**Background**

A rental firm hires out robot and handling axes. It needs a three-phase servo motor with built-in position feedback that drives an axis directly. Units move from site to site, their cables get snagged, and the firm repairs them in its own workshop. It takes 5,000 motors a year.

**Goals**

- 2.9 Nm continuous at standstill, 11.5 Nm peak, and 1 kW at 6,000 rpm.
- Smooth slow motion: unpowered, the shaft's cogging torque stays within 0.1 Nm peak to peak.
- Bearings last 15,000 hours at 6,000 rpm with 400 N radial load at the middle of the shaft end.
- The workshop can replace the feedback unit or either connector without disturbing the rotor.

**Constraints**

- Drive: 480 V AC, DC link up to 680 V. It reads single-turn sine-cosine feedback and needs a signal if the winding overheats.
- Cables: M23 x 1 plugs, 8-way power and 12-way signal, leaving square to the shaft. Each connector survives a 150 N sideways pull, 80 mm above the motor's body.
- Mount: 73 mm pilot bore, and four M6 tapped holes on a 70 mm square, with the screws driven from the motor's side.
- Shaft end: plain, 14 mm k6, 30 mm long, for clamping hubs up to 60 mm across that seat on its shoulder.
- Size: at most 95 mm square across the body, 225 mm behind the mounting face, and 90 mm from the shaft's axis to the top of the connectors.
- Mass: at most 5.5 kg.
- Air up to 40 °C, protection IP41, insulation class F, direction of rotation to IEC 60034-8. All exposed metal is earthed.

## Design

**What the shaft end asks for**

1 kW at 6,000 rpm is 1000 / 628 = 1.6 Nm, so standstill sets the copper and full speed sets the iron. The 400 N load acts 16 mm ahead of the mounting face. With bearing centres 9 and 127 mm behind that face, the front bearing carries 400 x (1 + 25/118) = 485 N and the rear one 85 N.

A 6203 in front, with a catalogue rating of about 9.5 kN, gives (9500/485)³ million turns, or about 20,000 hours at full speed. A 6201 is enough at the rear: 85 N and up to 68 N of thrust from its wave washer equal about 185 N, which a rating of about 7 kN bears for over 100,000 hours. The shaft is C45. At the 13.5 mm relief beside the output shoulder, 6 Nm of bending gives 25 MPa and 11.5 Nm of torsion 24 MPa, about 48 MPa combined. Trebled for the groove's corners, that is 144 MPa, against about 300 MPa at yield and 200 MPa in fatigue.

**A stator without a coat**

The M6 screws must pass down the corners of the body, so their 70 mm square fixes how far the stator can reach there. A conventional motor has an aluminium tube round the stack. With this bolt pattern, the corner channels leave 5 mm of iron behind the nearest slots. A 4 mm tube wall would take that down to 1 mm. I leave the tube out: the painted stack is the body, 85 mm square, and the same channelled section runs through shields, encoder housing and cover. An M6 head has about 1.4 mm to the channel wall.

The rotor is 44 mm across its band and 82 mm long. At 2.9 Nm the shear on its surface is 2.9 / (2π x 0.022² x 0.082), about 12 kPa, and 46 kPa at peak.

For the winding I compare coils that span a pole with one coil on each tooth. At 30 mm radius a pole of an eight-pole machine spans 23.6 mm and a tooth of twelve only 15.7 mm. The longer end turns would add heat but no torque, and phases would cross there. I take twelve teeth, 7 mm wide, with 32 turns of 0.85 mm wire on each. A phase has 128 turns of about 205 mm, which is 0.8 ohm cold. At an estimated 3.7 A the copper loses 3 x 3.7² x 0.8 = 33 W cold and about 45 W hot. I estimate 49.5 V per 1,000 rpm, so 297 V at full speed. Half as many turns again would bring 446 V and leave the drive little to push current with.

Eight poles at 6,000 rpm mean 400 Hz in the core, so it is 236 sheets of 0.35 mm M270-35A. At each end, 13 rings of 0.5 mm M400-50A surround the end turns. Their 80 mm bore is ground true to the stator bore after bonding, and both shields centre in it. That keeps the 0.5 mm air gap independent of the stamped outline.

PPSU slot liners stand 3 mm out of the core, and PPS wedges close the slots and part the phases. PPS insulators lift the wire over the liners at the ends.

**Smooth at low speed**

Twelve slots and eight poles cog 24 times a turn, every 15 degrees. I set the magnets in two rows offset by 7.5 degrees, so that one row's pull opposes the other's. A magnet width of 33 degrees is chosen against the remainder at 48 periods. I estimate 0.04 Nm peak to peak.

Each rotor sheet has its key 3.75 degrees off a pole, so turning over the second row gives the offset with one die. A 10.7 g magnet pulls outward with 0.0107 x 628² x 0.020 = 84 N at full speed, or 0.2 MPa on its 440 mm² glue bed. A wound aramid band is the second hold.

**Locating the shaft and holding the body together**

The front bearing locates the shaft. Locating at the rear would put the stack's length tolerance, up to 0.2 mm, into the position of the customer's hub. A sprung keeper holds the front outer ring. The rear bearing slides, under 50 N from a wave washer.

Four M4 x 120 tie screws clamp rear shield, stack and front shield. At 3 kN each, friction at 40 mm radius holds 4 x 3000 x 0.15 x 0.04 = 72 Nm against the 11.5 Nm peak.

Bonding varnish insulates the sheets from each other. Four spring pins, two from each end and overlapping by 12 mm, therefore press on the sheets' bare edges. The rear pair enters the rear shield, which carries the earth screw.

**An encoder the workshop can change**

The bought encoder has its own bearings. Bolted rigidly to the shield, it would fight the shaft over every length error and run-out. It sits on a 1:10 cone instead, held against turning by a 0.3 mm spring-steel arm. I estimate that the arm gives 0.8 mm along the axis for 5 N. Slots in the arm set the commutation angle. An M10 screw in the hub's thread draws it off the cone.

Both connectors are wired to plugs that pass their 19.9 mm ports; the largest, 19 x 5 mm, is 19.7 mm across its corners. The motor's leads end in sockets on a bracket beside the encoder. Cover off, three plugs drawn, four screws out, and the housing comes away with both connectors.

A 150 N pull at 80 mm puts about 270 N on each of the two far M2.5 screws. They engage at least 3.2 mm of aluminium, about 11 MPa on the thread's cylinder before allowing for its form. Added in full to a preload of 500 N, the pull brings each screw to 770 N, under the 1,050 N or so of proof load in class 4.8, and the threads to 31 MPa, where 6063-T6 shears at 100 MPa or more. The housing's bore is flattened under the connectors, which leaves about 2 mm below the drill points; a round bore would leave under 1 mm.

**Making 5,000 a year**

That is 1.18 million core sheets and 820,000 rotor sheets, so both are stamped in progressive dies. Shields and cover are die cast in A380 with draft, and machined where they fit, seal or take screws. The encoder housing is 59 mm long. Casting draft of 0.6 degrees would take 0.6 mm off each side over that length, so it is sawn from a 6063 extrusion and milled. Insulators and wedges are moulded, and the shaft is turned and ground.

**Order of assembly**

The stack is bonded, ground, wound and impregnated. The rotor is pressed into the front bearing, whose inner ring a tube backs through the shield's 28 mm mouth; the circlip goes in the same way. The magnets pull sideways, so a press guides the stator over the rotor with the shaft between centres. Rear shield, tie screws, earthing brush, encoder, housing, plugs and cover follow from the rear.

**Check against the brief**

- Torque and power, 2.9 and 11.5 Nm, 1 kW at 6,000 rpm: sized for, to be tested.
- Cogging: estimated 0.04 Nm against 0.1, to be tested.
- Bearing life: 20,000 hours against 15,000 by load. Grease life is to be tested.
- Encoder and connector replacement: met. Direct current must hold the rotor while the angle is set. With the cover off, the drive's 680 V link could kill, so the workshop instructions ask for a separate bench supply, with the drive's power cable unplugged: 2 x 0.8 x 3.7 = 6 V across two phases.
- Supply and feedback: 297 V estimated against 480 V, to be measured; sine-cosine encoder fitted. Three 130 °C thermistors give the overheating signal. Power connector, phase plug and phase socket are rated at 630 V. The drive puts the 680 V link between two phases for at most two thirds of the time, which is 680 x √(2/3) = 555 V rms; their makers must confirm that the 630 V is an rms rating.
- Mount, shaft end and M23 connectors: met. The hollow pilot clears a 60 mm hub by 1 mm at each side and at its face.
- Cable pull: met by calculation for the screws and threads; the complete connector is to be tested.
- Size: met, at 85 mm square, 201 mm behind the face and 82 mm from axis to connector top.
- Mass: met. It is rated at 4.8 kg, from a piece-by-piece sum, under 5.5.
- IP41: to be tested. The shaft has only the bearing's own seals, which is the weak spot for wet sites.
- Class F: to be tested. Wire, liners, wedges and insulators bear it; leads and resin must be ordered for it, as neither has a class in the parts list yet.
- Rotation: met, as the coils follow U, V, W clockwise seen on the shaft end.
- Earthing: shields, stack, housing, cover and connectors have their paths, continuity to be tested. The shaft's greased bearings are no sure earth. A sprung carbon brush on the back of the rear shield therefore bears on it, in the 5 mm before the torque arm and on the side away from the connectors. It can be changed while the encoder is off. Its contact, wear, and dust near the encoder and the phase socket, are to be tested.

The thinnest margin is heat at full speed. I estimate 94 W of loss, 70 W of it in the iron. In 40 °C air the core would then reach 90 °C on a good mounting plate but up to 117 °C on a poor one, past the encoder's 115 °C limit. Full power in 40 °C air therefore holds only on a plate that conducts; this is to be tested, and the mounting instructions ask for it. The stack is the outside too, and at 90 °C it burns a hand: it carries a hot-surface warning on the connectors' side, and the instructions ask for a guard on the machine, with room for air, wherever hands can reach. For a poor plate the instructions limit the power, so that the encoder stays under its 115 °C; that limit is to be measured. The brief names no plate, so the rental firm must be asked whether it can provide one that conducts, and the guard. Without such a plate, the iron loss must come down or the encoder must stand more heat; without the guard, the motor needs one of its own.

**What release still waits for**

The power limit on a poor plate, the firm's answer on plate and guard, the makers' word on the 630 V, a class F specification for leads and resin, and the tests named above are still to come, and they hold up the motor's release.

design.py (build123d, millimetres) builds the pieces and their assembly, and ends with product, the parts list, where each made piece names the folder of its shop programs. Its other words: bodies: what moves as one, the first standing still; joins: how the copies of a body hold; joints: a tree, each at 0 in the pose drawn; cables: drawn only; order: each copy with the way it comes from, and how far; show: about six seconds of the product at work; stands: false if it is held, hung or bolted down; mounted: what a wall, door or bench holds; part_of: the larger machine; in_place: wound, tied or threaded where it sits; carries: the load of its use; yearly: how many are made in a year; spec: the ratings, loads, sizes and flows of such a product; drives: what moves each axis; tolerances: datums, sizes and fits that matter, by piece. Part 1 of 3:

FILE: design.py
"""Three-phase permanent-magnet servo motor, frame 85: 2.9 N m, 6000 rpm, 480 V, with a sine-cosine encoder.

The pieces on the motor's axis are built along their own z, with y up; station() lays them along the product's x.
"""
import functools
import math

from build123d import *


# ---- Section that runs through shields, stack, housing and cover
FRAME = 85
HALF = FRAME / 2
LAND = 26.3  # half width of a flat side, to its sharp corner
CHANNEL = 29.8  # root of a corner channel, on the diagonal
CORNER_R = 4
TIE_X, TIE_Y = 37.5, 22.5  # tie screws; the housing screws stand on the same pattern, a quarter turn on
TIE_L, TIE_SHANK, TIE_THREAD = 120, 3.55, 16
M4_HEAD, M4_HEAD_H, M4_KEY, M4_SOCKET = 7, 4, 3, 2.2
DRAFT, CORE_DRAFT = 0.6, 2  # die castings, outside and inside
STOCK = 0.5  # on cast faces that are machined
CAST_R, ROOT_R = 1.5, 0.5  # floors; roots of ribs and bosses
CORED_D, CORED_DEPTH = 3.2, 9  # tapered leads for M4 holes
LEAD_IN = 0.4
PARTING_STEP = 0.2  # where the dies of the front shield and the cover part
SEAM = 0.3  # broken edge at both ends of the encoder housing

# ---- Lengths along the axis, from the flange face
FRONT_L, REAR_L, HOUSING_L, COVER_L = 22.5, 18, 59, 6
CORE_SHEET, SHEET = 0.35, 0.5  # the core runs at 400 Hz and takes thin low-loss sheet; end bands and rotor take the coarser one
CORE_SHEETS, END_SHEETS = 236, 13  # a sheet more or less holds the stack's length within 0.2
CORE_L = CORE_SHEETS * CORE_SHEET
CORE_X = FRONT_L + END_SHEETS * SHEET
CORE_END = CORE_X + CORE_L
REAR_X = CORE_END + END_SHEETS * SHEET
HOUSING_X = REAR_X + REAR_L
COVER_X = HOUSING_X + HOUSING_L

# ---- Spring pins ISO 13337, two from each end of the stack: they line up the sheets, and earth each one to the rear shield
PIN_D, PIN_L, PIN_WALL, PIN_SLOT, PIN_CHAMFER = 5, 60, 0.5, 0.6, 1
PIN_PROUD = 6  # into a shield; the two pairs overlap by 12 in the middle of the stack
PIN_BORE_DEPTH = PIN_PROUD + 1

# ---- Front shield: holes on a 99 circle and a 73 h7 pilot, to fit a NEMA 34 mount
FLANGE_T, FLANGE_R, EAR_BLEND = 11, 6, 1
MOUNT_SQUARE, MOUNT_D = 70, 6.5
PILOT_D, PILOT_H = 73, 3
RECESS_D = 62  # the pilot is hollow down to the flange face, so that a hub can go home on the shaft's shoulder
NOTCH_W, NOTCH_DEPTH = 10, 8.5
REGISTER_D, SPIGOT_H = 80, 4  # bore of the end laminations, ground true to the stator's bore; it centres both shields
SPIGOT_D = REGISTER_D - 0.04
UNDERCUT_W, UNDERCUT_DEPTH = 0.8, 0.2  # at the root of each spigot
ROOM_D = 76.8  # room for the end turns
FRONT_FLOOR, FRONT_HUB_D = 3, 48
RIB_T, FRONT_RIB_TOP = 2.5, 13
MOUTH_D, CLIP_ROOM_D, CLIP_ROOM_Z = 28, 34, 2  # the mouth lets in the circlip, and the tube that backs the inner ring at the press
BOSS_D = 8
POCKET_D, POCKET_DEPTH = 6, 19  # cored into the lobes that carry no screw; two of them take the front spring pins

# ---- Bearings and their keeper
FRONT_BEARING = (17, 40, 12)  # 6203: bore, outside, width
REAR_BEARING = (12, 32, 10)  # 6201
FRONT_BEARING_X, REAR_BEARING_X = 3, 122
KEEPER_X = FRONT_BEARING_X + FRONT_BEARING[2]
KEEPER_D, KEEPER_BORE, KEEPER_T, KEEPER_CIRCLE = 64, 34, 1.5, 54
KEEPER_PINCH = 0.2  # the outer ring stands so far out of the hub: the screws spring the keeper down on it with 200 to 1000 N
HUB_X = KEEPER_X - KEEPER_PINCH
KEEPER_ANGLES = (90, 210, 330)
WAVE_OD, WAVE_ID, WAVE_T, WAVE_FREE, WAVE_H = 31.6, 26.4, 0.4, 3, 1.6  # 50 N as fitted; 32 to 68 N over the tolerances of the stack
WAVE_BITE = 0.2  # drawn so far into the bearing that it presses
CLIP_T, CLIP_GROOVE_D, CLIP_GROOVE_W = 1, 16.2, 1.1  # DIN 471 17 x 1

# ---- Rear shield
REAR_HUB_D, REAR_HUB_Z, REAR_WEB_Z, REAR_RIB_Z = 38, 3, 15, 10
REAR_SEAT_Z = REAR_BEARING_X - REAR_X + REAR_BEARING[2] + WAVE_H
REAR_LIP_BORE = 13
POST_X, POST_D, POST_H = 30.5, 10, 2  # posts for the torque arm
GROMMET_Y, GROMMET_HOLE, GROMMET_BORE, GROMMET_PANEL = 27.7, 10, 7, 1.5
EARTH_AT, LUG_ANGLE = (24, 17), 130
BRUSH_AT = (0, -29.5)  # post for the earthing brush, outside the torque arm's ring
PAD_W = 7  # pad for the plug bracket
M4_TAP, M3_TAP, EARTH_TAP = 10, 7.5, 6  # depths of thread
HEAD_D, TIE_HEAD_DEPTH, HOUSING_HEAD_DEPTH = 7.5, 4.5, 7  # counterbores for M4 cap screws

# ---- Seal and pilot at each end of the encoder housing
HOUSING_BORE, PROFILE_BORE, HOUSING_ROOF = 75, 74.5, 34.5
LIP_D, LIP_ID, LIP_H = HOUSING_BORE - 0.4, 71, 1.5
LIP_ROOM = LIP_H + 0.3
SEAL_ID, CORD = 75, 1.5
GROOVE_W, GROOVE_DEPTH = 2, 1.2

# ---- Encoder housing and cover
SEAT_W, SEAT_DEPTH = 31, 0.2  # milled seat of the connectors
POWER_X, SIGNAL_X = 149.5, 179.5
PORT_D, PORT_SCREWS, PORT_TAP = 19.9, 19.8, 4.4  # M23 flange receptacle: spigot 19.7, four M2.5
COVER_SCREW_X, COVER_SCREW_Y = 38.5, 23
COVER_EAR_T, COVER_RECESS_R, COVER_WALL, COVER_EDGE_R = 3, 3.6, 2.5, 0.6
CLEAR = {3: 3.4, 4: 4.5}  # clearance holes
PITCH = {2.5: 0.45, 3: 0.5, 4: 0.7}

# ---- Stator: 12 slots, one coil a tooth
SLOTS = 12
BORE_D, TOOTH_W = 45, 7
SHOE_R, SLOT_BACK, SLOT_MOUTH, SLOT_R = 24, 36.5, 2.5, 0.8
# The liner turns under both tooth shoes, the wedge laps those lips, and the liner stands out of the core: 3 of creepage from wire to steel all round
LINER_T, LINER_R, LINER_GAP, LINER_CUFF = 0.25, 0.55, 0.02, 3
LINER_L = CORE_L + 2 * LINER_CUFF
WEDGE_T, WEDGE_PLAY = 1.5, 0.03
WEB_T, WEB_TIP_T, WEB_END = 1.1, 0.8, 37.2  # the wedge's web parts the two phases in a slot, and their end turns
WEDGE_L = LINER_L + 2 * LINER_CUFF
CAP_T, CAP_D, CAP_BORE, GATE_FLAT = 1.5, 79.7, 45.3, 0.8
CROWN_R, CROWN_WALL = 1, 1.4
CROWN_H = LINER_CUFF + CROWN_R
FENCE_T, FENCE_H = 1.2, (7, 9)  # inner and outer
COIL_FROM, COIL_TO, COIL_BUILD = 25.8, 35, (2.2, 4.6)  # along the tooth; thickness at both ends. The end turns keep 2.4 of air to the shields

# ---- Rotor: 8 poles, north and south in turn, in two rows
POLES, SKEW, MAGNET_ARC = 8, 7.5, 33  # the skew cancels the cogging of 24 periods a turn, the arc that of 48
YOKE_D, MAGNET_T, GLUE, BAND_T = 37.4, 3, 0.05, 0.25
ROW_SHEETS = 82
ROW_L = ROW_SHEETS * SHEET
ROTOR_X = CORE_X + CORE_L / 2 - ROW_L
ROTOR_END = ROTOR_X + 2 * ROW_L
MAGNET_L = ROW_L - 0.5  # a row of sheets holds 0.25, a magnet 0.1
TAB_W, TAB_H = 3.6, 0.8  # tabs that space the magnets
MAGNET_R = YOKE_D / 2 + GLUE
YOKE_HOLE_D, YOKE_HOLE_CIRCLE = 5, 28
RING_D, RING_T = 43, 5
RING_BORE, PRESS = 20, 0.04  # the balance rings are shrunk on warm, and shut the core in
SEAT_D = RING_BORE + PRESS
ROTOR_BORE = 20.1  # the core slides on its seat, keyed and bonded
KEYWAY_W, KEYWAY_FLOOR = 4, 8.7  # from the axis
KEY_W, KEY_TIP = KEYWAY_W - 0.1, KEYWAY_FLOOR + 0.15  # each sheet's key stands half the skew off a pole, so the row that is turned over is skewed

# ---- Shaft: output end 14 k6 x 30
OUTPUT_D, OUTPUT_L, OUTPUT_X = 14, 30, -1
SHAFT_START = OUTPUT_X - OUTPUT_L
CENTRE_D = 5  # 60 degree centres for grinding
COLLAR_D, REAR_COLLAR_D, NECK_D = 24, 17, 11
TAPER_D, TAPER_L, TAPER = 10, 10, 1 / 10  # ground to a ring gauge, which stands within 0.1 along the axis
TAPER_X = 143
SHAFT_END = TAPER_X + TAPER_L
SHAFT_TAP = 10
RELIEF_W, RELIEF_DEPTH = 1.5, 0.25  # run-out for the grinding wheel

# ---- Encoder and its torque arm
ENCODER_D, ENCODER_L, ENCODER_HUB_D = 50, 30, 15
ENCODER_SEAT, HUB_FLOOR_GAP = 15.5, 2
ENCODER_FLAT, ENCODER_FLAT_L, ENCODER_SCREW_Z = 24.4, 8, 3.5  # two flats with an M3 thread each
BACK_OFF_D, BACK_OFF_L = 10, 9  # an M10 screw, run in against the loosened centre screw, draws the hub off its cone
SOCKET_Y, PLUG_W, PLUG_T, PLUG_L, PLUG_PITCH = 16, 13.5, 4, 7, 1.5
# The arm is a free ring between two wings on the shield and two tabs on the encoder: stiff round the axis, and 5 N for 0.8 of travel along it
ARM_T, ARM_R, ARM_RISE, ARM_TIP_R = 0.3, 1.2, 3, 2
ARM_OD, ARM_ID, ARM_GAP = 45, 30, 4
WING_W, WING_KNEE, WING_TIP, ARM_SWING = 14, 24, 35, 5
ARM_TAB_W, ARM_TAB_H = 12, 11
WASHER_D, WASHER_HOLE, WASHER_T = 9, 3.2, 0.8  # ISO 7093, over the slots of the wings
ARM_X = HOUSING_X + POST_H
ENCODER_X = ARM_X + ARM_RISE + ARM_T + ARM_GAP

# ---- Earthing brush: its box lies between the rear shield and the torque arm, and clears the arm's ring by 0.45 when that has travelled 0.8
BRUSH_W, BRUSH_H, BRUSH_WALL, BRUSH_GAP = 3, 2.5, 0.5, 0.03
BRUSH_BOX, BRUSH_FOOT_L, BRUSH_FOOT_T = (7.5, 24), 11, 0.8  # both ends of the box, from the axis; the foot

# ---- Bracket with the sockets of the motor's leads, beside the encoder; x points away from the axis, z to the rear
BRACKET_ANGLE, BRACKET_IN, BRACKET_T, BRACKET_R, BRACKET_CORNER_R = 135, 26.2, 1.2, 1, 1.5
BRACKET_OUT = BRACKET_IN + BRACKET_T
FOOT_W, FOOT_TIP, FOOT_SCREW_X, FOOT_SCREW_Y = 16, 36, 32.5, 4.5
LEG_H, LEG_NECK, LEG_SIDES = 38, 12, (-12.5, 15.8)
PEG_D, PEG_BARB, PEG_HEAD, PEG_SLIT, PEG_PLAY = 2.5, 0.3, 1.2, 0.6, 0.15
LATCH_W, LATCH_T, LATCH_ROOT, LATCH_GAP = 1, 0.4, 1.3, 0.4  # the barbed arm beside each peg's stub springs from a pocket in the socket's floor
SOCKET_WALL, WAY_DEPTH, KEY_RIB = 0.8, 2, (1.5, 0.4)
SOCKET_RISE = 3.3  # how far the ways lie above the bracket's leg
# ways, pitch, diameter of a way, plug (width, thickness, length), socket's length, its place across the leg, its pegs (across, from the mouth)
PHASE_SOCKET = dict(ways=4, pitch=5, way=2.4, plug=(19, 5, 16), length=16, y=-1, pegs=[(-8, -12), (8, -12)])
SENSOR_SOCKET = dict(ways=2, pitch=1.5, way=1.1, plug=(3.8, 2.6, 12), length=14, y=12.7, pegs=[(0, -11.5), (0, -4)])

# ---- M23 x 1 connectors: heights above the seat
THREAD_D, THREAD_PITCH, THREAD_DEPTH, CREST, NOSE_D, SPIGOT_M23 = 23, 1, 0.5, 0.14, 21.9, 19.7
INSERT_D, PIN_TAIL = 17, 2
CHAMBER_D, CHAMBER_L = 2.4, 7  # the power insert shrouds each crimp from the shell in a chamber of its own
POWER_FLANGE, POWER_FLANGE_T, POWER_SHOULDER, POWER_THREAD, POWER_H = 25.6, 4.4, 24.8, (27.2, 8), 39.4
SIGNAL_FLANGE, SIGNAL_FLANGE_T, SIGNAL_SHOULDER, SIGNAL_THREAD, SIGNAL_H = 25, 2.8, 8.5, (16.7, 4), 22
POWER_BORE, POWER_INSERT_Z, SIGNAL_BORE, SIGNAL_INSERT_Z = 20.4, (14, 28), 19.6, (3, 14)
NUT_RING_ID, BASE_RING_ID = 21, 20
FIN_W, FIN_H = 0.3, 0.1  # seam of the die on both shells
POWER_PINS = [(3.2, -4), (-0.3, 1.2), (5.8, 2)]  # U, V, W
EARTH_PIN, EARTH_LEAD = (1.9, 5.2), 1
POWER_PIN_TIP, SIGNAL_PIN_TIP = 37.4, 19.6

# ---- Wiring
THERMISTOR_D, THERMISTOR_L, THERMISTOR_R = 2.5, 9, 27.5
SPLICE_D, SPLICE_L, SPLICE_R, SPLICE_ANGLE = 4, 10, 28, 270
STAR_LANES = [(0.2, -0.9), (-0.7, 0.2), (0.7, 0.5)]  # the three tails, side by side in the splice
LUG_L, LUG_T, LUG_BARREL, LOCK_T = 10, 0.8, 3.4, 0.9
LEAD_D, EARTH_D, JUMPER_D, SIGNAL_WIRE_D = 1.6, 2, 1.2, 0.9
JUMPER_X = CORE_END + 12
TAIL_Y, TAIL_PITCH = 8.2, 2.1  # the four wires from the power pins pass the signal wires one below the other
GROMMET_ENDS, LEAD_GATES = (HOUSING_X - 5, HOUSING_X), [(-1.9, 0.2), (0, 2), (1.9, 0.2)]
PHASES = [(120, 29.8, "black"), (90, 31.8, "grey"), (60, 33.8, "brown")]  # U, W, V: first tooth, radius of the jumpers, colour

# ---- Rating label, on the side opposite the connectors
LABEL_L, LABEL_W, LABEL_T, LABEL_R, LABEL_X = 60, 38, 0.1, 0.5, 33
WARNING_R, WARNING_CORNER_R = 20, 2  # hot-surface triangle, on the stack on the connectors' side
AXIS_Z = HALF + LABEL_T
SEAT_Z = AXIS_Z + HALF - SEAT_DEPTH

BOTTOM = (Align.CENTER, Align.CENTER, Align.MIN)
TOP = (Align.CENTER, Align.CENTER, Align.MAX)


def turned(point, angle):
    c, s = math.cos(math.radians(angle)), math.sin(math.radians(angle))
    return (point[0] * c - point[1] * s, point[0] * s + point[1] * c)


def four(x, y):
    return [(x, y), (-x, y), (-x, -y), (x, -y)]


def lean(height, angle):
    return height * math.tan(math.radians(angle))


TIES, HOUSING_SCREWS, COVER_SCREWS = four(TIE_X, TIE_Y), four(TIE_Y, TIE_X), four(COVER_SCREW_X, COVER_SCREW_Y)
MOUNTS, PORT_HOLES = four(MOUNT_SQUARE / 2, MOUNT_SQUARE / 2), four(PORT_SCREWS / 2, PORT_SCREWS / 2)
KEEPER_SCREWS = [turned((KEEPER_CIRCLE / 2, 0), a) for a in KEEPER_ANGLES]
POSTS = [(POST_X, 0), (-POST_X, 0)]
FOOT_HOLES = [(FOOT_SCREW_X, -FOOT_SCREW_Y), (FOOT_SCREW_X, FOOT_SCREW_Y)]
BRACKET_SCREWS = [turned(p, BRACKET_ANGLE) for p in FOOT_HOLES]
PEG_HOLES = [(socket["y"] + y, LEG_H + z) for socket in (PHASE_SOCKET, SENSOR_SOCKET) for y, z in socket["pegs"]]
FRONT_PINS, REAR_PINS = HOUSING_SCREWS[0::2], HOUSING_SCREWS[1::2]
TAB_ANGLES = (90, 270)
TOOTH_ANGLES = [k * 360 / SLOTS for k in range(SLOTS)]
HALF_PITCH = 180 / SLOTS
SLOT_ANGLES = [a + HALF_PITCH for a in TOOTH_ANGLES]
SIGNAL_PINS = [turned((6.4, 0), 10 + 40 * k) for k in range(9)] + [turned((2.4, 0), 90 + 120 * k) for k in range(3)]
SECTION = [(*turned(p, a), CORNER_R) for a in (0, 90, 180, 270) for p in ((HALF, LAND), (CHANNEL, CHANNEL), (LAND, HALF))]


def outline(corners, plane=Plane.XY):
    """A closed sketch through corners (u, v) or (u, v, radius)."""
    with BuildSketch(plane) as shape:
        Polygon(*[c[:2] for c in corners], align=None)
        for c in corners:
            if len(c) > 2:
                fillet(shape.vertices().sort_by_distance((c[0], c[1], 0))[0], c[2])
    return shape.sketch


def half_section(*corners):
    """The sketch of a turned shape, through (radius, z)."""
    return outline(corners, Plane.XZ)


def drill_depth(size, thread):
    """Depth of the full-diameter core hole under a blind thread."""
    return thread + 2 * PITCH[size]


def tapped(size, thread):
    """A blind tapped hole down from z = 0: the thread, the core hole and the drill's point."""
    core, deep = (size - PITCH[size]) / 2, drill_depth(size, thread)
    with BuildPart() as hole:
        revolve(half_section((0, 0), (0, -deep - lean(core, 20)), (core, -deep), (core, -thread), (size / 2, -thread), (size / 2, 0)), Axis.Z)
    return hole.part


def cored_lead():
    with BuildPart() as lead:
        Cone(CORED_D / 2 - lean(CORED_DEPTH, CORE_DRAFT), CORED_D / 2, CORED_DEPTH, align=TOP)
    return lead.part


def roots(casting, hub_d, low, high):
    """The inside corners that ribs and bosses make with the hub, the floor and the wall of a shield's room."""
    normals = {}
    for face in casting.faces():
        for edge in face.edges():
            at = edge @ 0.5
            if hub_d - 1 < 2 * math.hypot(at.X, at.Y) < ROOM_D + 1 and low - 0.1 < at.Z < high + 0.1:
                normals.setdefault(edge, []).append(face.normal_at(at))
    return [edge for edge, n in normals.items() if n[0].get_angle(n[-1]) > 6 and casting.is_inside(edge @ 0.5 + (n[0] - n[-1]).normalized() * 0.05)]


def rings_at(casting, *heights):
    """The full circles at these heights."""
    return [e for e in casting.edges().filter_by(GeomType.CIRCLE) if e.is_closed and any(abs(e.arc_center.Z - z) < 0.01 for z in heights)]


def seal_groove():
    """The face groove for a housing seal, down from z = 0."""
    with BuildPart() as groove:
        Cylinder(LIP_D / 2 + GROOVE_W, GROOVE_DEPTH, align=TOP)
        Cylinder(LIP_D / 2, GROOVE_DEPTH, align=TOP, mode=Mode.SUBTRACT)
    return groove.part


# ======================================================================== shields, housing, cover
@functools.cache
def front_shield_casting():
    top = FRONT_L + SPIGOT_H + STOCK
    hub_top = HUB_X + STOCK
    with BuildPart() as neck:  # the body, blended into the four ears
        with Locations((0, 0, FLANGE_T)):
            Box(2 * FRAME, 2 * FRAME, 1, align=TOP)
        extrude(outline(SECTION, Plane.XY.offset(FLANGE_T)), amount=FRONT_L - FLANGE_T + STOCK, taper=DRAFT)
        fillet([e for e in neck.edges() if abs(e.center().Z - FLANGE_T) < 0.01 and e.length < FRAME], EAR_BLEND)
        with BuildSketch(Plane.XY.offset(FLANGE_T)):
            RectangleRounded(FRAME - 2 * PARTING_STEP, FRAME - 2 * PARTING_STEP, FLANGE_R)
        extrude(amount=FRONT_L, taper=DRAFT, mode=Mode.INTERSECT)
    with BuildPart() as casting:
        with BuildSketch(Plane.XY.offset(FLANGE_T)):  # the die parts at the back of the flange
            RectangleRounded(FRAME, FRAME, FLANGE_R)
        extrude(amount=-FLANGE_T - STOCK, taper=DRAFT)
        add(neck.part)
        Cone(PILOT_D / 2 + STOCK - 0.15, PILOT_D / 2 + STOCK, PILOT_H + STOCK, align=TOP)
        with Locations((0, 0, top)):
            Cone(SPIGOT_D / 2 + STOCK, SPIGOT_D / 2 + STOCK - 0.15, SPIGOT_H, align=TOP)
        fillet(rings_at(casting, -STOCK, FRONT_L + STOCK), ROOT_R)
        revolve(half_section((0, 0), (0, -PILOT_H - STOCK), (RECESS_D / 2 + STOCK, -PILOT_H - STOCK), (RECESS_D / 2, 0, CAST_R)), Axis.Z, mode=Mode.SUBTRACT)
        with BuildPart(mode=Mode.SUBTRACT) as notches:  # in two sides of the flange
            with BuildSketch(Plane.XY.offset(-STOCK)):
                with Locations(*[(x + math.copysign(NOTCH_W / 2, x), y) for x, y in TIES]):
                    SlotCenterToCenter(NOTCH_W, NOTCH_W + lean(NOTCH_DEPTH, CORE_DRAFT))
            extrude(amount=NOTCH_DEPTH + STOCK, taper=CORE_DRAFT)
            fillet(notches.edges().group_by(Axis.Z)[-1], ROOT_R)
        seat = FRONT_BEARING[1] / 2 - STOCK
        revolve(half_section(  # the room round the bearing hub, and the cored seat; the sprue stands where the shaft will pass
            (0, top), (0, CLIP_ROOM_Z + STOCK),
            (CLIP_ROOM_D / 2 - STOCK - 0.1, CLIP_ROOM_Z + STOCK, ROOT_R), (CLIP_ROOM_D / 2 - STOCK, FRONT_BEARING_X + STOCK),
            (seat - lean(FRONT_BEARING[2], 1.5), FRONT_BEARING_X + STOCK, ROOT_R), (seat, hub_top), (FRONT_HUB_D / 2, hub_top),
            (FRONT_HUB_D / 2 + lean(hub_top - FRONT_FLOOR, CORE_DRAFT), FRONT_FLOOR, CAST_R),
            (ROOM_D / 2 - lean(top - FRONT_FLOOR, 1.5), FRONT_FLOOR, CAST_R), (ROOM_D / 2, top)), Axis.Z, mode=Mode.SUBTRACT)
        with BuildSketch(Plane.XY.offset(FRONT_FLOOR)):  # bosses for the keeper, run into the hub
            with PolarLocations(KEEPER_CIRCLE / 2 - 1, len(KEEPER_ANGLES), KEEPER_ANGLES[0]):
                SlotCenterToCenter(2, BOSS_D + lean(2 * (hub_top - FRONT_FLOOR), CORE_DRAFT))
        extrude(amount=hub_top - FRONT_FLOOR, taper=CORE_DRAFT)
        with BuildSketch(Plane.XY.offset(FRONT_FLOOR)):  # the wall steps in behind each notch
            with Locations(*TIES):
                Circle(NOTCH_W / 2 + RIB_T)
            Circle(ROOM_D / 2, mode=Mode.INTERSECT)
        extrude(amount=FLANGE_T - 0.5 - FRONT_FLOOR, taper=CORE_DRAFT)
        with BuildSketch(Plane.XY.offset(FRONT_FLOOR)):
            with PolarLocations((FRONT_HUB_D + ROOM_D) / 4 - 0.5, 6, 30):
                Rectangle((ROOM_D - FRONT_HUB_D) / 2 + 1.2, RIB_T + lean(2 * (FRONT_RIB_TOP - FRONT_FLOOR), CORE_DRAFT))
        extrude(amount=FRONT_RIB_TOP - FRONT_FLOOR, taper=CORE_DRAFT)
        fillet(roots(casting.part, FRONT_HUB_D, FRONT_FLOOR, hub_top), ROOT_R)
        with Locations(*[(x, y, FRONT_L + STOCK) for x, y in HOUSING_SCREWS]):
            Cone(POCKET_D / 2 - lean(POCKET_DEPTH, CORE_DRAFT), POCKET_D / 2, POCKET_DEPTH, align=TOP, mode=Mode.SUBTRACT)
        with Locations(*[(x, y, FRONT_L + STOCK) for x, y in TIES]):
            add(cored_lead(), mode=Mode.SUBTRACT)
        with Locations(*[(x, y, FLANGE_T) for x, y in MOUNTS]):
            Cone(MOUNT_D / 2 - STOCK - lean(FLANGE_T, CORE_DRAFT), MOUNT_D / 2 - STOCK, FLANGE_T + STOCK, align=TOP, mode=Mode.SUBTRACT)
    return casting.part


def spigot_cut(z):
    """What the lathe takes off a shield's stack face at z, whose spigot points up."""
    r, top = SPIGOT_D / 2, z + SPIGOT_H
    return half_section((FRAME, z), (FRAME, top + 1), (ROOM_D / 2 - 1, top + 1), (ROOM_D / 2 - 1, top), (r - LEAD_IN, top), (r, top - LEAD_IN),
                        (r, z + UNDERCUT_W), (r - UNDERCUT_DEPTH, z + UNDERCUT_W), (r - UNDERCUT_DEPTH, z))


def make_front_shield():
    seat = FRONT_BEARING[1] / 2
    with BuildPart() as shield:
        add(front_shield_casting())
        revolve(half_section(  # flange face and pilot
            (0, -PILOT_H - 1), (FRAME, -PILOT_H - 1), (FRAME, 0), (PILOT_D / 2, 0), (PILOT_D / 2, LEAD_IN - PILOT_H),
            (PILOT_D / 2 - LEAD_IN, -PILOT_H), (0, -PILOT_H)), Axis.Z, mode=Mode.SUBTRACT)
        revolve(spigot_cut(FRONT_L), Axis.Z, mode=Mode.SUBTRACT)
        revolve(half_section(  # hub face, bearing seat, room for the circlip, mouth
            (0, -PILOT_H), (MOUTH_D / 2, -PILOT_H), (MOUTH_D / 2, CLIP_ROOM_Z), (CLIP_ROOM_D / 2, CLIP_ROOM_Z), (CLIP_ROOM_D / 2, FRONT_BEARING_X),
            (seat, FRONT_BEARING_X), (seat, HUB_X - LEAD_IN), (seat + LEAD_IN, HUB_X), (KEEPER_D / 2, HUB_X),
            (KEEPER_D / 2, FRONT_L), (0, FRONT_L)), Axis.Z, mode=Mode.SUBTRACT)
        with Locations(*MOUNTS):
            Hole(MOUNT_D / 2)
        with Locations(*TIES):  # M4, through to the notches
            Hole(4 / 2)
        with Locations(*[(x, y, HUB_X) for x, y in KEEPER_SCREWS]):
            add(tapped(3, M3_TAP), mode=Mode.SUBTRACT)
    return shield.part


@functools.cache
def rear_shield_casting():
    back, mouth = REAR_L + STOCK, -SPIGOT_H - STOCK
    with BuildPart() as casting:
        extrude(outline(SECTION, Plane.XY.offset(back)), amount=-REAR_L - 2 * STOCK, taper=DRAFT)  # the die parts at the back
        with Locations((0, 0, mouth)):
            Cone(SPIGOT_D / 2 + STOCK - 0.15, SPIGOT_D / 2 + STOCK, SPIGOT_H, align=BOTTOM)
        fillet(rings_at(casting, -STOCK), ROOT_R)
        with Locations((0, 0, back)):
            Cylinder(LIP_D / 2 + STOCK, LIP_H - STOCK, align=BOTTOM)
        with Locations((0, 0, REAR_L)):
            Cone(LIP_ID / 2 - 0.2, LIP_ID / 2, LIP_H, align=BOTTOM, mode=Mode.SUBTRACT)
        seat, hub = REAR_BEARING[1] / 2 - STOCK, REAR_HUB_Z - STOCK
        revolve(half_section(  # the room round the bearing hub, and the cored seat
            (0, mouth), (ROOM_D / 2, mouth), (ROOM_D / 2 - lean(REAR_WEB_Z - mouth, 1.5), REAR_WEB_Z, CAST_R),
            (REAR_HUB_D / 2 + lean(REAR_WEB_Z - hub, CORE_DRAFT), REAR_WEB_Z, 0.8), (REAR_HUB_D / 2, hub), (seat, hub),
            (seat - lean(REAR_SEAT_Z - hub, 1.5), REAR_SEAT_Z - STOCK, ROOT_R), (0, REAR_SEAT_Z - STOCK)), Axis.Z, mode=Mode.SUBTRACT)
        with BuildSketch(Plane.XY.offset(REAR_WEB_Z)):
            with PolarLocations((REAR_HUB_D + ROOM_D) / 4, 6):
                Rectangle((ROOM_D - REAR_HUB_D) / 2 + 2, RIB_T + lean(2 * (REAR_WEB_Z - REAR_RIB_Z), CORE_DRAFT))
        extrude(amount=REAR_RIB_Z - REAR_WEB_Z, taper=CORE_DRAFT)
        with Locations(*[(x, y, REAR_WEB_Z) for x, y in POSTS + [EARTH_AT, BRUSH_AT]]):  # bosses behind the tapped posts
            Cone(BOSS_D / 2, BOSS_D / 2 + 0.2, REAR_WEB_Z - REAR_RIB_Z + 0.5, align=TOP)
        fillet(roots(casting.part, REAR_HUB_D, REAR_HUB_Z, REAR_WEB_Z), ROOT_R)
        for places, d in ((POSTS, POST_D), ([EARTH_AT, BRUSH_AT], BOSS_D)):
            with Locations(*[(x, y, REAR_L) for x, y in places]):
                Cone(d / 2 + 0.2, d / 2, POST_H + STOCK, align=BOTTOM)
        with BuildSketch(Plane.XY.offset(REAR_L)):  # pad for the plug bracket
            with PolarLocations(FOOT_SCREW_X, 1, BRACKET_ANGLE):
                SlotCenterToCenter(2 * FOOT_SCREW_Y, PAD_W, rotation=90)
        extrude(amount=POST_H + STOCK, taper=2 * CORE_DRAFT)
        with Locations(*[(x, y, back) for x, y in TIES]):  # the counterbores are cored
            Cone(HEAD_D / 2 - STOCK - lean(TIE_HEAD_DEPTH, CORE_DRAFT), HEAD_D / 2 - STOCK, TIE_HEAD_DEPTH, align=TOP, mode=Mode.SUBTRACT)
        with Locations(*[(x, y, back) for x, y in HOUSING_SCREWS]):
            add(cored_lead(), mode=Mode.SUBTRACT)
        with Locations(*[Location((x, y, -STOCK), (180, 0, 0)) for x, y in TIES]):
            add(cored_lead(), mode=Mode.SUBTRACT)
        with Locations(*[(x, y, -STOCK) for x, y in HOUSING_SCREWS]):  # leads for the bores of the spring pins
            Cone(PIN_D / 2 - STOCK, PIN_D / 2 - STOCK - lean(PIN_PROUD, CORE_DRAFT), PIN_PROUD, align=BOTTOM, mode=Mode.SUBTRACT)
        with Locations((0, GROMMET_Y, REAR_WEB_Z + GROMMET_PANEL)):  # the web is thinned for the grommet
            Cone(GROMMET_HOLE / 2 + 2.1, GROMMET_HOLE / 2 + 2.3, REAR_L - REAR_WEB_Z - GROMMET_PANEL, align=BOTTOM, mode=Mode.SUBTRACT)
            Cylinder(GROMMET_HOLE / 2, GROMMET_PANEL, align=TOP, mode=Mode.SUBTRACT)
    return casting.part


def lip_cut(z):
    """What the mill takes off a sealing face at z, whose pilot lip points up."""
    return half_section((FRAME, z), (FRAME, z + LIP_H), (LIP_D / 2 - LEAD_IN, z + LIP_H), (LIP_D / 2, z + LIP_H - LEAD_IN), (LIP_D / 2, z))


def make_rear_shield():
    seat = REAR_BEARING[1] / 2
    with BuildPart() as shield:
        add(rear_shield_casting())
        revolve(mirror(spigot_cut(0), Plane.XY, mode=Mode.PRIVATE), Axis.Z, mode=Mode.SUBTRACT)
        revolve(half_section(  # hub face, bearing seat, shaft gap
            (0, 0), (REAR_HUB_D / 2 + 1, 0), (REAR_HUB_D / 2 + 1, REAR_HUB_Z), (seat + LEAD_IN, REAR_HUB_Z), (seat, REAR_HUB_Z + LEAD_IN),
            (seat, REAR_SEAT_Z), (REAR_LIP_BORE / 2, REAR_SEAT_Z), (REAR_LIP_BORE / 2, REAR_L), (0, REAR_L)), Axis.Z, mode=Mode.SUBTRACT)
        revolve(lip_cut(REAR_L), Axis.Z, mode=Mode.SUBTRACT)
        with Locations((0, 0, REAR_L)):
            add(seal_groove(), mode=Mode.SUBTRACT)
        with Locations((0, 0, REAR_L + POST_H)):
            Cylinder(LIP_D / 2, POST_H, align=BOTTOM, mode=Mode.SUBTRACT)  # the posts are faced
        with Locations(*[(x, y, REAR_L) for x, y in TIES]):
            CounterBoreHole(CLEAR[4] / 2, HEAD_D / 2, TIE_HEAD_DEPTH)
        with Locations(*[(x, y, REAR_L) for x, y in HOUSING_SCREWS]):
            add(tapped(4, M4_TAP), mode=Mode.SUBTRACT)
        with Locations(*HOUSING_SCREWS):  # left bare for the spring pins
            Cylinder(PIN_D / 2, PIN_BORE_DEPTH, align=BOTTOM, mode=Mode.SUBTRACT)
        with Locations(*[(x, y, REAR_L + POST_H) for x, y in BRACKET_SCREWS]):  # M3, through the web
            Hole(3 / 2, REAR_L + POST_H - REAR_WEB_Z)
        with Locations(*[(x, y, REAR_L + POST_H) for x, y in POSTS + [BRUSH_AT]]):
            add(tapped(3, M3_TAP), mode=Mode.SUBTRACT)
        with Locations((*EARTH_AT, REAR_L + POST_H)):
            add(tapped(4, EARTH_TAP), mode=Mode.SUBTRACT)
    return shield.part


def housing_profile():
    """The extruded section: a thick roof for the connector screws, and four screw passages."""
    with BuildSketch() as room:
        Circle(PROFILE_BORE / 2)
        with Locations((0, HOUSING_ROOF)):
            Rectangle(FRAME, FRAME, align=(Align.CENTER, Align.MIN), mode=Mode.SUBTRACT)
        fillet(room.vertices(), CORNER_R)
    with BuildSketch() as profile:
        add(outline(SECTION))
        add(room.sketch, mode=Mode.SUBTRACT)
        with Locations(*HOUSING_SCREWS):
            Circle(CLEAR[4] / 2, mode=Mode.SUBTRACT)
    return profile.sketch


def make_encoder_housing():
    with BuildPart() as housing:
        extrude(housing_profile(), amount=HOUSING_L)
        chamfer([e for end in housing.faces().filter_by(Plane.XY) for e in end.outer_wire().edges()], SEAM)
        with Locations((0, 0, 0), (0, 0, HOUSING_L)):  # bored at both ends for the pilot lips
            Cylinder(HOUSING_BORE / 2, 2 * LIP_ROOM, mode=Mode.SUBTRACT)
        with Locations((0, HALF, HOUSING_L / 2)):
            Box(SEAT_W, 2 * SEAT_DEPTH, HOUSING_L, mode=Mode.SUBTRACT)
        for x in (POWER_X, SIGNAL_X):
            with Locations(Location((0, HALF - SEAT_DEPTH, x - HOUSING_X), (-90, 0, 0))):
                Cylinder(PORT_D / 2, HALF - HOUSING_ROOF, align=TOP, mode=Mode.SUBTRACT)
                with Locations(*PORT_HOLES):
                    add(tapped(2.5, PORT_TAP), mode=Mode.SUBTRACT)
        with Locations(*[(x, y, HOUSING_L) for x, y in HOUSING_SCREWS]):
            Cylinder(HEAD_D / 2, HOUSING_HEAD_DEPTH, align=TOP, mode=Mode.SUBTRACT)
        with Locations(*[(x, y, HOUSING_L) for x, y in COVER_SCREWS]):
            add(tapped(3, M3_TAP), mode=Mode.SUBTRACT)
    return housing.part


@functools.cache
def cover_casting():
    with BuildPart() as casting:
        parting = outline(SECTION, Plane.XY.offset(COVER_EAR_T))
        extrude(parting, amount=-COVER_EAR_T - STOCK, taper=DRAFT)
        extrude(offset(parting, -PARTING_STEP, mode=Mode.PRIVATE), amount=COVER_L - COVER_EAR_T, taper=CORE_DRAFT)
        fillet(casting.edges().group_by(Axis.Z)[-1], COVER_EDGE_R)
        with BuildSketch(Plane.XY.offset(COVER_L)):  # recesses for the screw heads
            with Locations(*[(x + math.copysign(COVER_RECESS_R, x), y + math.copysign(COVER_RECESS_R, y)) for x, y in COVER_SCREWS]):
                RectangleRounded(4 * COVER_RECESS_R, 4 * COVER_RECESS_R, COVER_RECESS_R)
        extrude(amount=COVER_EAR_T - COVER_L, taper=CORE_DRAFT, mode=Mode.SUBTRACT)
        Cylinder(LIP_D / 2 + STOCK, LIP_H, align=TOP)
        floor = COVER_L - COVER_WALL
        revolve(half_section((0, floor), (0, -LIP_H), (LIP_ID / 2, -LIP_H), (LIP_ID / 2 - lean(floor + LIP_H, 4), floor, CAST_R)), Axis.Z, mode=Mode.SUBTRACT)
    return casting.part


def make_cover():
    with BuildPart() as cover:
        add(cover_casting())
        revolve(mirror(lip_cut(0), Plane.XY, mode=Mode.PRIVATE), Axis.Z, mode=Mode.SUBTRACT)
        with Locations((0, 0, GROOVE_DEPTH)):
            add(seal_groove(), mode=Mode.SUBTRACT)
        with Locations(*COVER_SCREWS):
            Hole(CLEAR[3] / 2)
    return cover.part


def make_tie_screw():
    """An M4 through bolt with a rolled thread, on a shank of the thread's pitch diameter."""
    with BuildPart() as screw:
        Cylinder(M4_HEAD / 2, M4_HEAD_H, align=BOTTOM)
        chamfer(screw.edges().sort_by(Axis.Z)[-1], LEAD_IN)
        Cylinder(TIE_SHANK / 2, TIE_L, align=TOP)
        with Locations((0, 0, -TIE_L)):
            Cylinder(4 / 2, TIE_THREAD, align=BOTTOM)
        with BuildSketch(Plane.XY.offset(M4_HEAD_H)):
            RegularPolygon(M4_KEY / 2, 6, major_radius=False)
        extrude(amount=-M4_SOCKET, mode=Mode.SUBTRACT)
    return screw.part


def make_bearing_keeper():
    with BuildPart() as keeper:
        with BuildSketch():
            Circle(KEEPER_D / 2)
            Circle(KEEPER_BORE / 2, mode=Mode.SUBTRACT)
            with Locations(*KEEPER_SCREWS):
                Circle(CLEAR[3] / 2, mode=Mode.SUBTRACT)
        extrude(amount=KEEPER_T)
    return keeper.part


def make_warning_label():
    with BuildPart() as label:
        with BuildSketch() as flat:
            RegularPolygon(WARNING_R, 3)
            fillet(flat.vertices(), WARNING_CORNER_R)
        extrude(amount=LABEL_T)
    return label.part


def make_rating_label():
    with BuildPart() as label:
        with BuildSketch():
            RectangleRounded(LABEL_L, LABEL_W, LABEL_R)
        extrude(amount=LABEL_T)
    return label.part


# ======================================================================== stator
def slot_side(inset, shoe_x):
    """Corners of a slot's wall, inset from the steel, from shoe_x up one tooth to the middle of the slot, which lies along +x."""
    half, c, s = TOOTH_W / 2 + inset, math.cos(math.radians(HALF_PITCH)), math.sin(math.radians(HALF_PITCH))
    return [turned(((shoe_x - half * s) / c, half), -HALF_PITCH), turned((SLOT_BACK - inset, half), -HALF_PITCH), ((SLOT_BACK - inset) / c, 0)]


def mirrored(side):
    """The same corners beyond the x axis, in the opposite order."""
    return [(c[0], -c[1], *c[2:]) for c in reversed(side)]


def slot_corners():
    """A slot along +x, with its mouth run on into the bore."""
    shoe, back, middle = slot_side(0, SHOE_R)
    side = [(BORE_D / 2 - 1, -SLOT_MOUTH / 2), (SHOE_R, -SLOT_MOUTH / 2, 0.3), (*shoe, 0.3), (*back, SLOT_R)]
    return side + [(*middle, SLOT_R)] + mirrored(side)


def make_stator_lamination():
    with BuildPart() as lamination:
        with BuildSketch():
            add(outline(SECTION))
            Circle(BORE_D / 2, mode=Mode.SUBTRACT)
            with PolarLocations(0, SLOTS, HALF_PITCH):
                add(outline(slot_corners()), mode=Mode.SUBTRACT)
            with Locations(*TIES, *HOUSING_SCREWS):  # for tie screws and spring pins; all alike, so that sheets can be stacked a quarter turn apart
                Circle(PIN_D / 2, mode=Mode.SUBTRACT)
        extrude(amount=CORE_SHEET)
    return lamination.part


def make_end_lamination():
    with BuildPart() as lamination:
        with BuildSketch():
            add(outline(SECTION))
            Circle(REGISTER_D / 2, mode=Mode.SUBTRACT)
            with Locations(*TIES, *HOUSING_SCREWS):
                Circle(PIN_D / 2, mode=Mode.SUBTRACT)
        extrude(amount=SHEET)
    return lamination.part


def make_slot_liner():
    def wall(inset, radius):
        shoe, back, middle = slot_side(inset, SHOE_R + inset)
        side = [(SHOE_R + inset, -SLOT_MOUTH / 2), (*shoe, radius), (*back, radius)]
        return side + [(*middle, radius)] + mirrored(side)

    with BuildPart() as liner:
        extrude(outline(wall(LINER_GAP, LINER_R + LINER_T) + wall(LINER_GAP + LINER_T, LINER_R)[::-1]), amount=LINER_L)
    return liner.part


WEDGE_INSET = LINER_GAP + LINER_T + WEDGE_PLAY
WEDGE_TOP = SHOE_R + WEDGE_INSET + WEDGE_T


def make_slot_wedge():
    """A bar on the liner's lips and a web between the coils, in the slot that lies along +x; z = 0 is the middle of the core."""
    low, high = (slot_side(WEDGE_INSET, x)[0] for x in (SHOE_R + WEDGE_INSET, WEDGE_TOP))
    side = [(*low, LINER_R), high, (WEDGE_TOP, -WEB_T / 2, 0.3), (WEB_END, -WEB_TIP_T / 2, 0.3)]
    nose = lean(WEB_END - WEDGE_TOP, CORE_DRAFT)
    with BuildPart() as wedge:
        extrude(outline(side + mirrored(side)), amount=WEDGE_L / 2, both=True)
        end = [(low[0], LEAD_IN - WEDGE_L / 2), (low[0] + LEAD_IN, -WEDGE_L / 2), (WEDGE_TOP, -WEDGE_L / 2), (WEB_END, nose - WEDGE_L / 2, CROWN_R)]  # both ends lead in
        extrude(half_section(*end, *mirrored(end)), amount=TOOTH_W, both=True, mode=Mode.INTERSECT)
    return wedge.part


def crown_pockets():
    """What is cored out of the crowns from the side that lies on the steel."""
    with BuildPart() as pockets:
        with BuildSketch():
            with PolarLocations((COIL_FROM + COIL_TO) / 2, SLOTS):
                RectangleRounded(COIL_TO - COIL_FROM, TOOTH_W - 2 * CROWN_WALL, CROWN_R)
        extrude(amount=CROWN_H - CAP_T, taper=CORE_DRAFT)
    return pockets.part


def make_end_insulator():
    with BuildPart() as insulator:
        with BuildSketch():  # covers the teeth, and centres in the end laminations
            Circle(CAP_D / 2)
            Circle(CAP_BORE / 2, mode=Mode.SUBTRACT)
            with Locations((CAP_D / 2, 0)):  # a flat sinks the gate's stub
                Rectangle(2 * GATE_FLAT, CAP_D, mode=Mode.SUBTRACT)
            with PolarLocations(0, SLOTS, HALF_PITCH):
                add(outline(slot_corners()), mode=Mode.SUBTRACT)
        extrude(amount=CAP_T)
        with BuildPart(mode=Mode.PRIVATE) as tooth:
            side = [(TOOTH_W / 2, CAP_T), (TOOTH_W / 2 - lean(CROWN_H - CAP_T, 1), CROWN_H, CROWN_R)]  # the crown lifts the wire over the liner's cuffs
            extrude(outline(side + [(-c[0], *c[1:]) for c in reversed(side)], Plane.YZ.offset(COIL_FROM - FENCE_T / 2)), amount=COIL_TO - COIL_FROM + FENCE_T, dir=(1, 0, 0))
            for x, high in zip((COIL_FROM - FENCE_T / 2, COIL_TO + FENCE_T / 2), FENCE_H):  # fences keep the turns on the tooth, and the wedge's way free
                with BuildSketch(Plane.XY.offset(CAP_T)):
                    with Locations((x, 0)):
                        Rectangle(FENCE_T, TOOTH_W)
                extrude(amount=high - CAP_T, taper=1)
        with PolarLocations(0, SLOTS):
            add(tooth.part)
        add(crown_pockets(), mode=Mode.SUBTRACT)
    return insulator.part


def make_coil():
    """Round the tooth that lies along +x; z = 0 is the middle of the core."""
    wide, long, corner = TOOTH_W + 2 * (LINER_T + 2 * LINER_GAP), CORE_L + 2 * CROWN_H, CROWN_R
    with BuildPart() as coil:
        for x, build in zip((COIL_FROM, COIL_TO), COIL_BUILD):
            with BuildSketch(Plane.YZ.offset(x)):
                RectangleRounded(wide + 2 * build, long + 2 * build, corner + build)
        loft()
        with BuildSketch(Plane.YZ):
            RectangleRounded(wide, long, corner)
        extrude(amount=SLOT_BACK, mode=Mode.SUBTRACT)
    return coil.part


def make_sleeve(d, length):
    """A sleeved bead or crimp, lying along y."""
    with BuildPart() as sleeve:
        Cylinder(d / 2, length, rotation=(90, 0, 0))
        fillet(sleeve.edges().filter_by(GeomType.CIRCLE), d / 5)
    return sleeve.part


def make_thermistor():
    return make_sleeve(THERMISTOR_D, THERMISTOR_L)


def make_star_splice():
    return make_sleeve(SPLICE_D, SPLICE_L)


# ======================================================================== rotor
def shaft_steps():
    """Diameter, start and end of each step, from the output end."""
    ends = [SHAFT_START, OUTPUT_X, KEEPER_X, ROTOR_X - RING_T, ROTOR_END + RING_T + 1, REAR_BEARING_X, REAR_BEARING_X + REAR_BEARING[2] + 1, TAPER_X]
    return list(zip((OUTPUT_D, FRONT_BEARING[0], COLLAR_D, SEAT_D, REAR_COLLAR_D, REAR_BEARING[0], NECK_D), ends, ends[1:]))


def shaft_profile():
    """The outside as (radius, z), with a chamfer on each step."""
    points = [(OUTPUT_D / 2 - LEAD_IN, SHAFT_START), (OUTPUT_D / 2, SHAFT_START + LEAD_IN)]
    steps = shaft_steps()
    for (d, _, z), next_d in zip(steps, [step[0] for step in steps[1:]] + [TAPER_D]):
        a, b = d / 2, next_d / 2
        if b > a:
            points += [(a, z), (b - LEAD_IN, z), (b, z + LEAD_IN)]
        elif a - b > 2 * LEAD_IN:
            points += [(a, z - LEAD_IN), (a - LEAD_IN, z), (b, z)]
        else:
            points += [(a, z - 2 * (a - b)), (b, z)]
    tip = (TAPER_D - TAPER * TAPER_L) / 2
    return points + [(tip + TAPER * LEAD_IN / 2, SHAFT_END - LEAD_IN), (tip - LEAD_IN, SHAFT_END)]


def shaft_reliefs():
    """Diameter and start of the run-out at each ground shoulder."""
    return [(OUTPUT_D - 2 * RELIEF_DEPTH, OUTPUT_X - RELIEF_W), (FRONT_BEARING[0] - 2 * RELIEF_DEPTH, KEEPER_X - RELIEF_W),
            (RING_BORE - 2 * RELIEF_DEPTH, ROTOR_X - RING_T), (REAR_BEARING[0] - 2 * RELIEF_DEPTH, REAR_BEARING_X)]


def make_shaft():
    with BuildPart() as shaft:
        revolve(half_section((0, SHAFT_END), (0, SHAFT_START), *shaft_profile()), Axis.Z)
        for d, z, w in [(d, z, RELIEF_W) for d, z in shaft_reliefs()] + [(CLIP_GROOVE_D, FRONT_BEARING_X - CLIP_GROOVE_W, CLIP_GROOVE_W)]:
            revolve(half_section((d / 2, z), (COLLAR_D, z), (COLLAR_D, z + w), (d / 2, z + w)), Axis.Z, mode=Mode.SUBTRACT)
        with Locations((0, 0, SHAFT_END)):
            add(tapped(4, SHAFT_TAP), mode=Mode.SUBTRACT)
        with Locations((0, 0, SHAFT_END), Location((0, 0, SHAFT_START), (180, 0, 0))):
            Cone(0, CENTRE_D / 2, lean(CENTRE_D / 2, 60), align=TOP, mode=Mode.SUBTRACT)
        with BuildSketch(Plane.YZ.offset(KEYWAY_FLOOR)):  # open to the rear, for the keys of the sheets
            with Locations((0, (ROTOR_X + REAR_BEARING_X) / 2)):
                SlotCenterToCenter(REAR_BEARING_X - ROTOR_X, KEYWAY_W, rotation=90)
        extrude(amount=COLLAR_D / 2 - KEYWAY_FLOOR, mode=Mode.SUBTRACT)
    return shaft.part

def rotor_corners():
    """Root, tip, tip and root of the tab that lies along +x."""
    root, tip = math.sqrt(YOKE_D**2 - TAB_W**2) / 2, YOKE_D / 2 + TAB_H
    return [(root, -TAB_W / 2), (tip, -TAB_W / 2, 0.3), (tip, TAB_W / 2, 0.3), (root, TAB_W / 2)]


def key_corners():
    """Root, tip, tip and root of the key that lies along +x."""
    root = math.sqrt(ROTOR_BORE**2 - KEY_W**2) / 2
    return [(root, -KEY_W / 2), (KEY_TIP, -KEY_W / 2, 0.3), (KEY_TIP, KEY_W / 2, 0.3), (root, KEY_W / 2)]


def make_rotor_lamination():
    with BuildPart() as lamination:
        with BuildSketch():
            Circle(YOKE_D / 2)
            with PolarLocations(0, POLES, 180 / POLES):
                add(outline(rotor_corners()))
            Circle(ROTOR_BORE / 2, mode=Mode.SUBTRACT)
            with PolarLocations(0, 1, SKEW / 2):
                add(outline([(ROTOR_BORE / 2 + 1, 0), *key_corners()[::-1]]))
            with PolarLocations(YOKE_HOLE_CIRCLE / 2, POLES):  # under the middle of each pole, where the iron carries little flux
                Circle(YOKE_HOLE_D / 2, mode=Mode.SUBTRACT)
        extrude(amount=SHEET)
    return lamination.part


def make_balance_ring():
    with BuildPart() as ring:
        Cylinder(RING_D / 2, RING_T, align=BOTTOM)
        Hole(RING_BORE / 2)
        chamfer(ring.edges().filter_by(GeomType.CIRCLE), LEAD_IN)
    return ring.part


def make_magnet():
    with BuildPart() as magnet:
        with BuildSketch(Plane.XZ.rotated((0, 0, -MAGNET_ARC / 2))):
            with Locations((MAGNET_R, 0)):
                Rectangle(MAGNET_T, MAGNET_L, align=(Align.MIN, Align.MIN))
        revolve(axis=Axis.Z, revolution_arc=MAGNET_ARC)
    return magnet.part


def make_rotor_band():
    with BuildPart() as band:
        Cylinder(MAGNET_R + MAGNET_T + BAND_T, 2 * ROW_L, align=BOTTOM)
        Hole(MAGNET_R + MAGNET_T)
    return band.part


# ======================================================================== encoder
def make_torque_arm():
    """z = 0 is the underside of the wings."""
    band, out, top = (ARM_OD + ARM_ID) / 4, ARM_R + ARM_T, ARM_RISE + ARM_T
    with BuildPart() as arm:
        with BuildSketch(Plane.XY.offset(ARM_RISE)):
            Circle(ARM_OD / 2)
            Circle(ARM_ID / 2, mode=Mode.SUBTRACT)
        extrude(amount=ARM_T)
        with BuildPart(mode=Mode.PRIVATE) as wing:
            extrude(half_section((band, ARM_RISE), (WING_KNEE, ARM_RISE, ARM_R), (WING_KNEE, 0, out), (WING_TIP, 0), (WING_TIP, ARM_T),
                                 (WING_KNEE + ARM_T, ARM_T, ARM_R), (WING_KNEE + ARM_T, top, out), (band, top)), amount=WING_W / 2, both=True)
            fillet(wing.edges().filter_by(Axis.Z).group_by(Axis.X)[-1], ARM_TIP_R)
            with BuildSketch():  # slot for setting the commutation angle
                SlotArc(CenterArc((0, 0), POST_X, -ARM_SWING, 2 * ARM_SWING, mode=Mode.PRIVATE), CLEAR[3])
            extrude(amount=ARM_T, mode=Mode.SUBTRACT)
        with BuildPart(mode=Mode.PRIVATE) as tab:
            extrude(half_section((band, ARM_RISE), (ENCODER_FLAT + ARM_T, ARM_RISE, out), (ENCODER_FLAT + ARM_T, ARM_RISE + ARM_TAB_H),
                                 (ENCODER_FLAT, ARM_RISE + ARM_TAB_H), (ENCODER_FLAT, top, ARM_R), (band, top)), amount=ARM_TAB_W / 2, both=True)
            fillet(tab.edges().filter_by(Axis.X).group_by(Axis.Z)[-1], ARM_TIP_R)
            with BuildSketch(Plane.YZ.offset(ENCODER_FLAT)):
                with Locations((0, top + ARM_GAP + ENCODER_SCREW_Z)):
                    Circle(CLEAR[3] / 2)
            extrude(amount=ARM_T, mode=Mode.SUBTRACT)
        with PolarLocations(0, 2):
            add(wing.part)
        with PolarLocations(0, 2, TAB_ANGLES[0]):
            add(tab.part)
    return arm.part


def on_flat(angle, out=0):
    """The place of the thread in one of the encoder's flats; its z points away from the axis."""
    return Rot(0, 0, angle) * Location((ENCODER_FLAT + out, 0, ENCODER_SCREW_Z), (0, 90, 0))


def make_encoder_body():
    with BuildPart() as body:
        Cylinder(ENCODER_D / 2, ENCODER_L, align=BOTTOM)
        chamfer(body.edges().filter_by(GeomType.CIRCLE), 0.8)
        revolve(half_section((ENCODER_D / 2 - 0.4, 12), (ENCODER_D / 2, 12), (ENCODER_D / 2, 12.6), (ENCODER_D / 2 - 0.4, 12.6)), Axis.Z, mode=Mode.SUBTRACT)  # seam of the cap
        Hole(ENCODER_HUB_D / 2 + 0.05)
        with PolarLocations(ENCODER_FLAT, 2, TAB_ANGLES[0]):
            Box(ENCODER_D, ENCODER_D, ENCODER_FLAT_L, align=(Align.MIN, Align.CENTER, Align.MIN), mode=Mode.SUBTRACT)
        with Locations(*[on_flat(a) for a in TAB_ANGLES]):
            Cylinder(3 / 2, M3_TAP, align=TOP, mode=Mode.SUBTRACT)
        with Locations((0, SOCKET_Y, ENCODER_L)):  # eight-way socket with its key
            Box(PLUG_W + 2, PLUG_T + 2, 2, align=BOTTOM)
            Box(PLUG_W + 0.1, PLUG_T + 0.1, PLUG_L - 1, mode=Mode.SUBTRACT)
            with Locations((0, PLUG_T / 2, 0)):
                Box(3.1, 1.3, PLUG_L - 1, mode=Mode.SUBTRACT)
    return body.part


def make_encoder_hub():
    """Its 1:10 cone takes the shaft; z = 0 is the encoder's face."""
    mouth, r = TAPER_X - ENCODER_X + 1, ENCODER_HUB_D / 2
    floor, thread = SHAFT_END - ENCODER_X + HUB_FLOOR_GAP, ENCODER_L - BACK_OFF_L
    with BuildPart() as hub:
        revolve(half_section(
            ((TAPER_D - TAPER) / 2, mouth), (r, mouth), (r, ENCODER_L), (BACK_OFF_D / 2, ENCODER_L), (BACK_OFF_D / 2, thread), (4, thread), (4, ENCODER_SEAT),
            (CLEAR[4] / 2, ENCODER_SEAT), (CLEAR[4] / 2, floor), ((TAPER_D - TAPER * (TAPER_L + HUB_FLOOR_GAP)) / 2, floor)), Axis.Z)
    return hub.part


def make_encoder_plug():
    with BuildPart() as plug:
        Box(PLUG_W, PLUG_T, PLUG_L, align=BOTTOM)
        with Locations((0, PLUG_T / 2, 0)):
            Box(3, 1.2, PLUG_L, align=BOTTOM)
        with Locations((0, 0, PLUG_L)):
            with GridLocations(PLUG_PITCH, 0, 8, 1):
                Cylinder(0.55, 2, align=TOP, mode=Mode.SUBTRACT)
    return plug.part


# ======================================================================== plugs of the motor's leads
def make_plug_bracket():
    """z = 0 is the underside of the foot."""
    with BuildPart() as bracket:
        extrude(half_section((FOOT_TIP, 0), (FOOT_TIP, BRACKET_T), (BRACKET_OUT, BRACKET_T, BRACKET_R), (BRACKET_OUT, LEG_NECK), (BRACKET_IN, LEG_NECK),
                             (BRACKET_IN, 0, BRACKET_R + BRACKET_T)), amount=FOOT_W / 2, both=True)
        fillet(bracket.edges().filter_by(Axis.Z).group_by(Axis.X)[-1], BRACKET_CORNER_R)
        extrude(outline([(FOOT_W / 2, LEG_NECK / 2), *[(*c, BRACKET_CORNER_R) for c in leg_corners()], (-FOOT_W / 2, LEG_NECK / 2)], Plane.YZ.offset(BRACKET_IN)),
                amount=BRACKET_T, dir=(1, 0, 0))
        with Locations(*FOOT_HOLES):
            Hole(CLEAR[3] / 2)
        with BuildSketch(Plane.YZ.offset(BRACKET_IN)):
            with Locations(*PEG_HOLES):
                Circle(PEG_D / 2)
        extrude(amount=BRACKET_T, mode=Mode.SUBTRACT)
    return bracket.part


def leg_corners():
    """The bracket's leg as (y, z), from its neck round to its neck."""
    low, high = LEG_SIDES
    return [(FOOT_W / 2, LEG_NECK), (high, LEG_NECK + high - FOOT_W / 2), (high, LEG_H), (low, LEG_H), (low, LEG_NECK - low - FOOT_W / 2), (-FOOT_W / 2, LEG_NECK)]
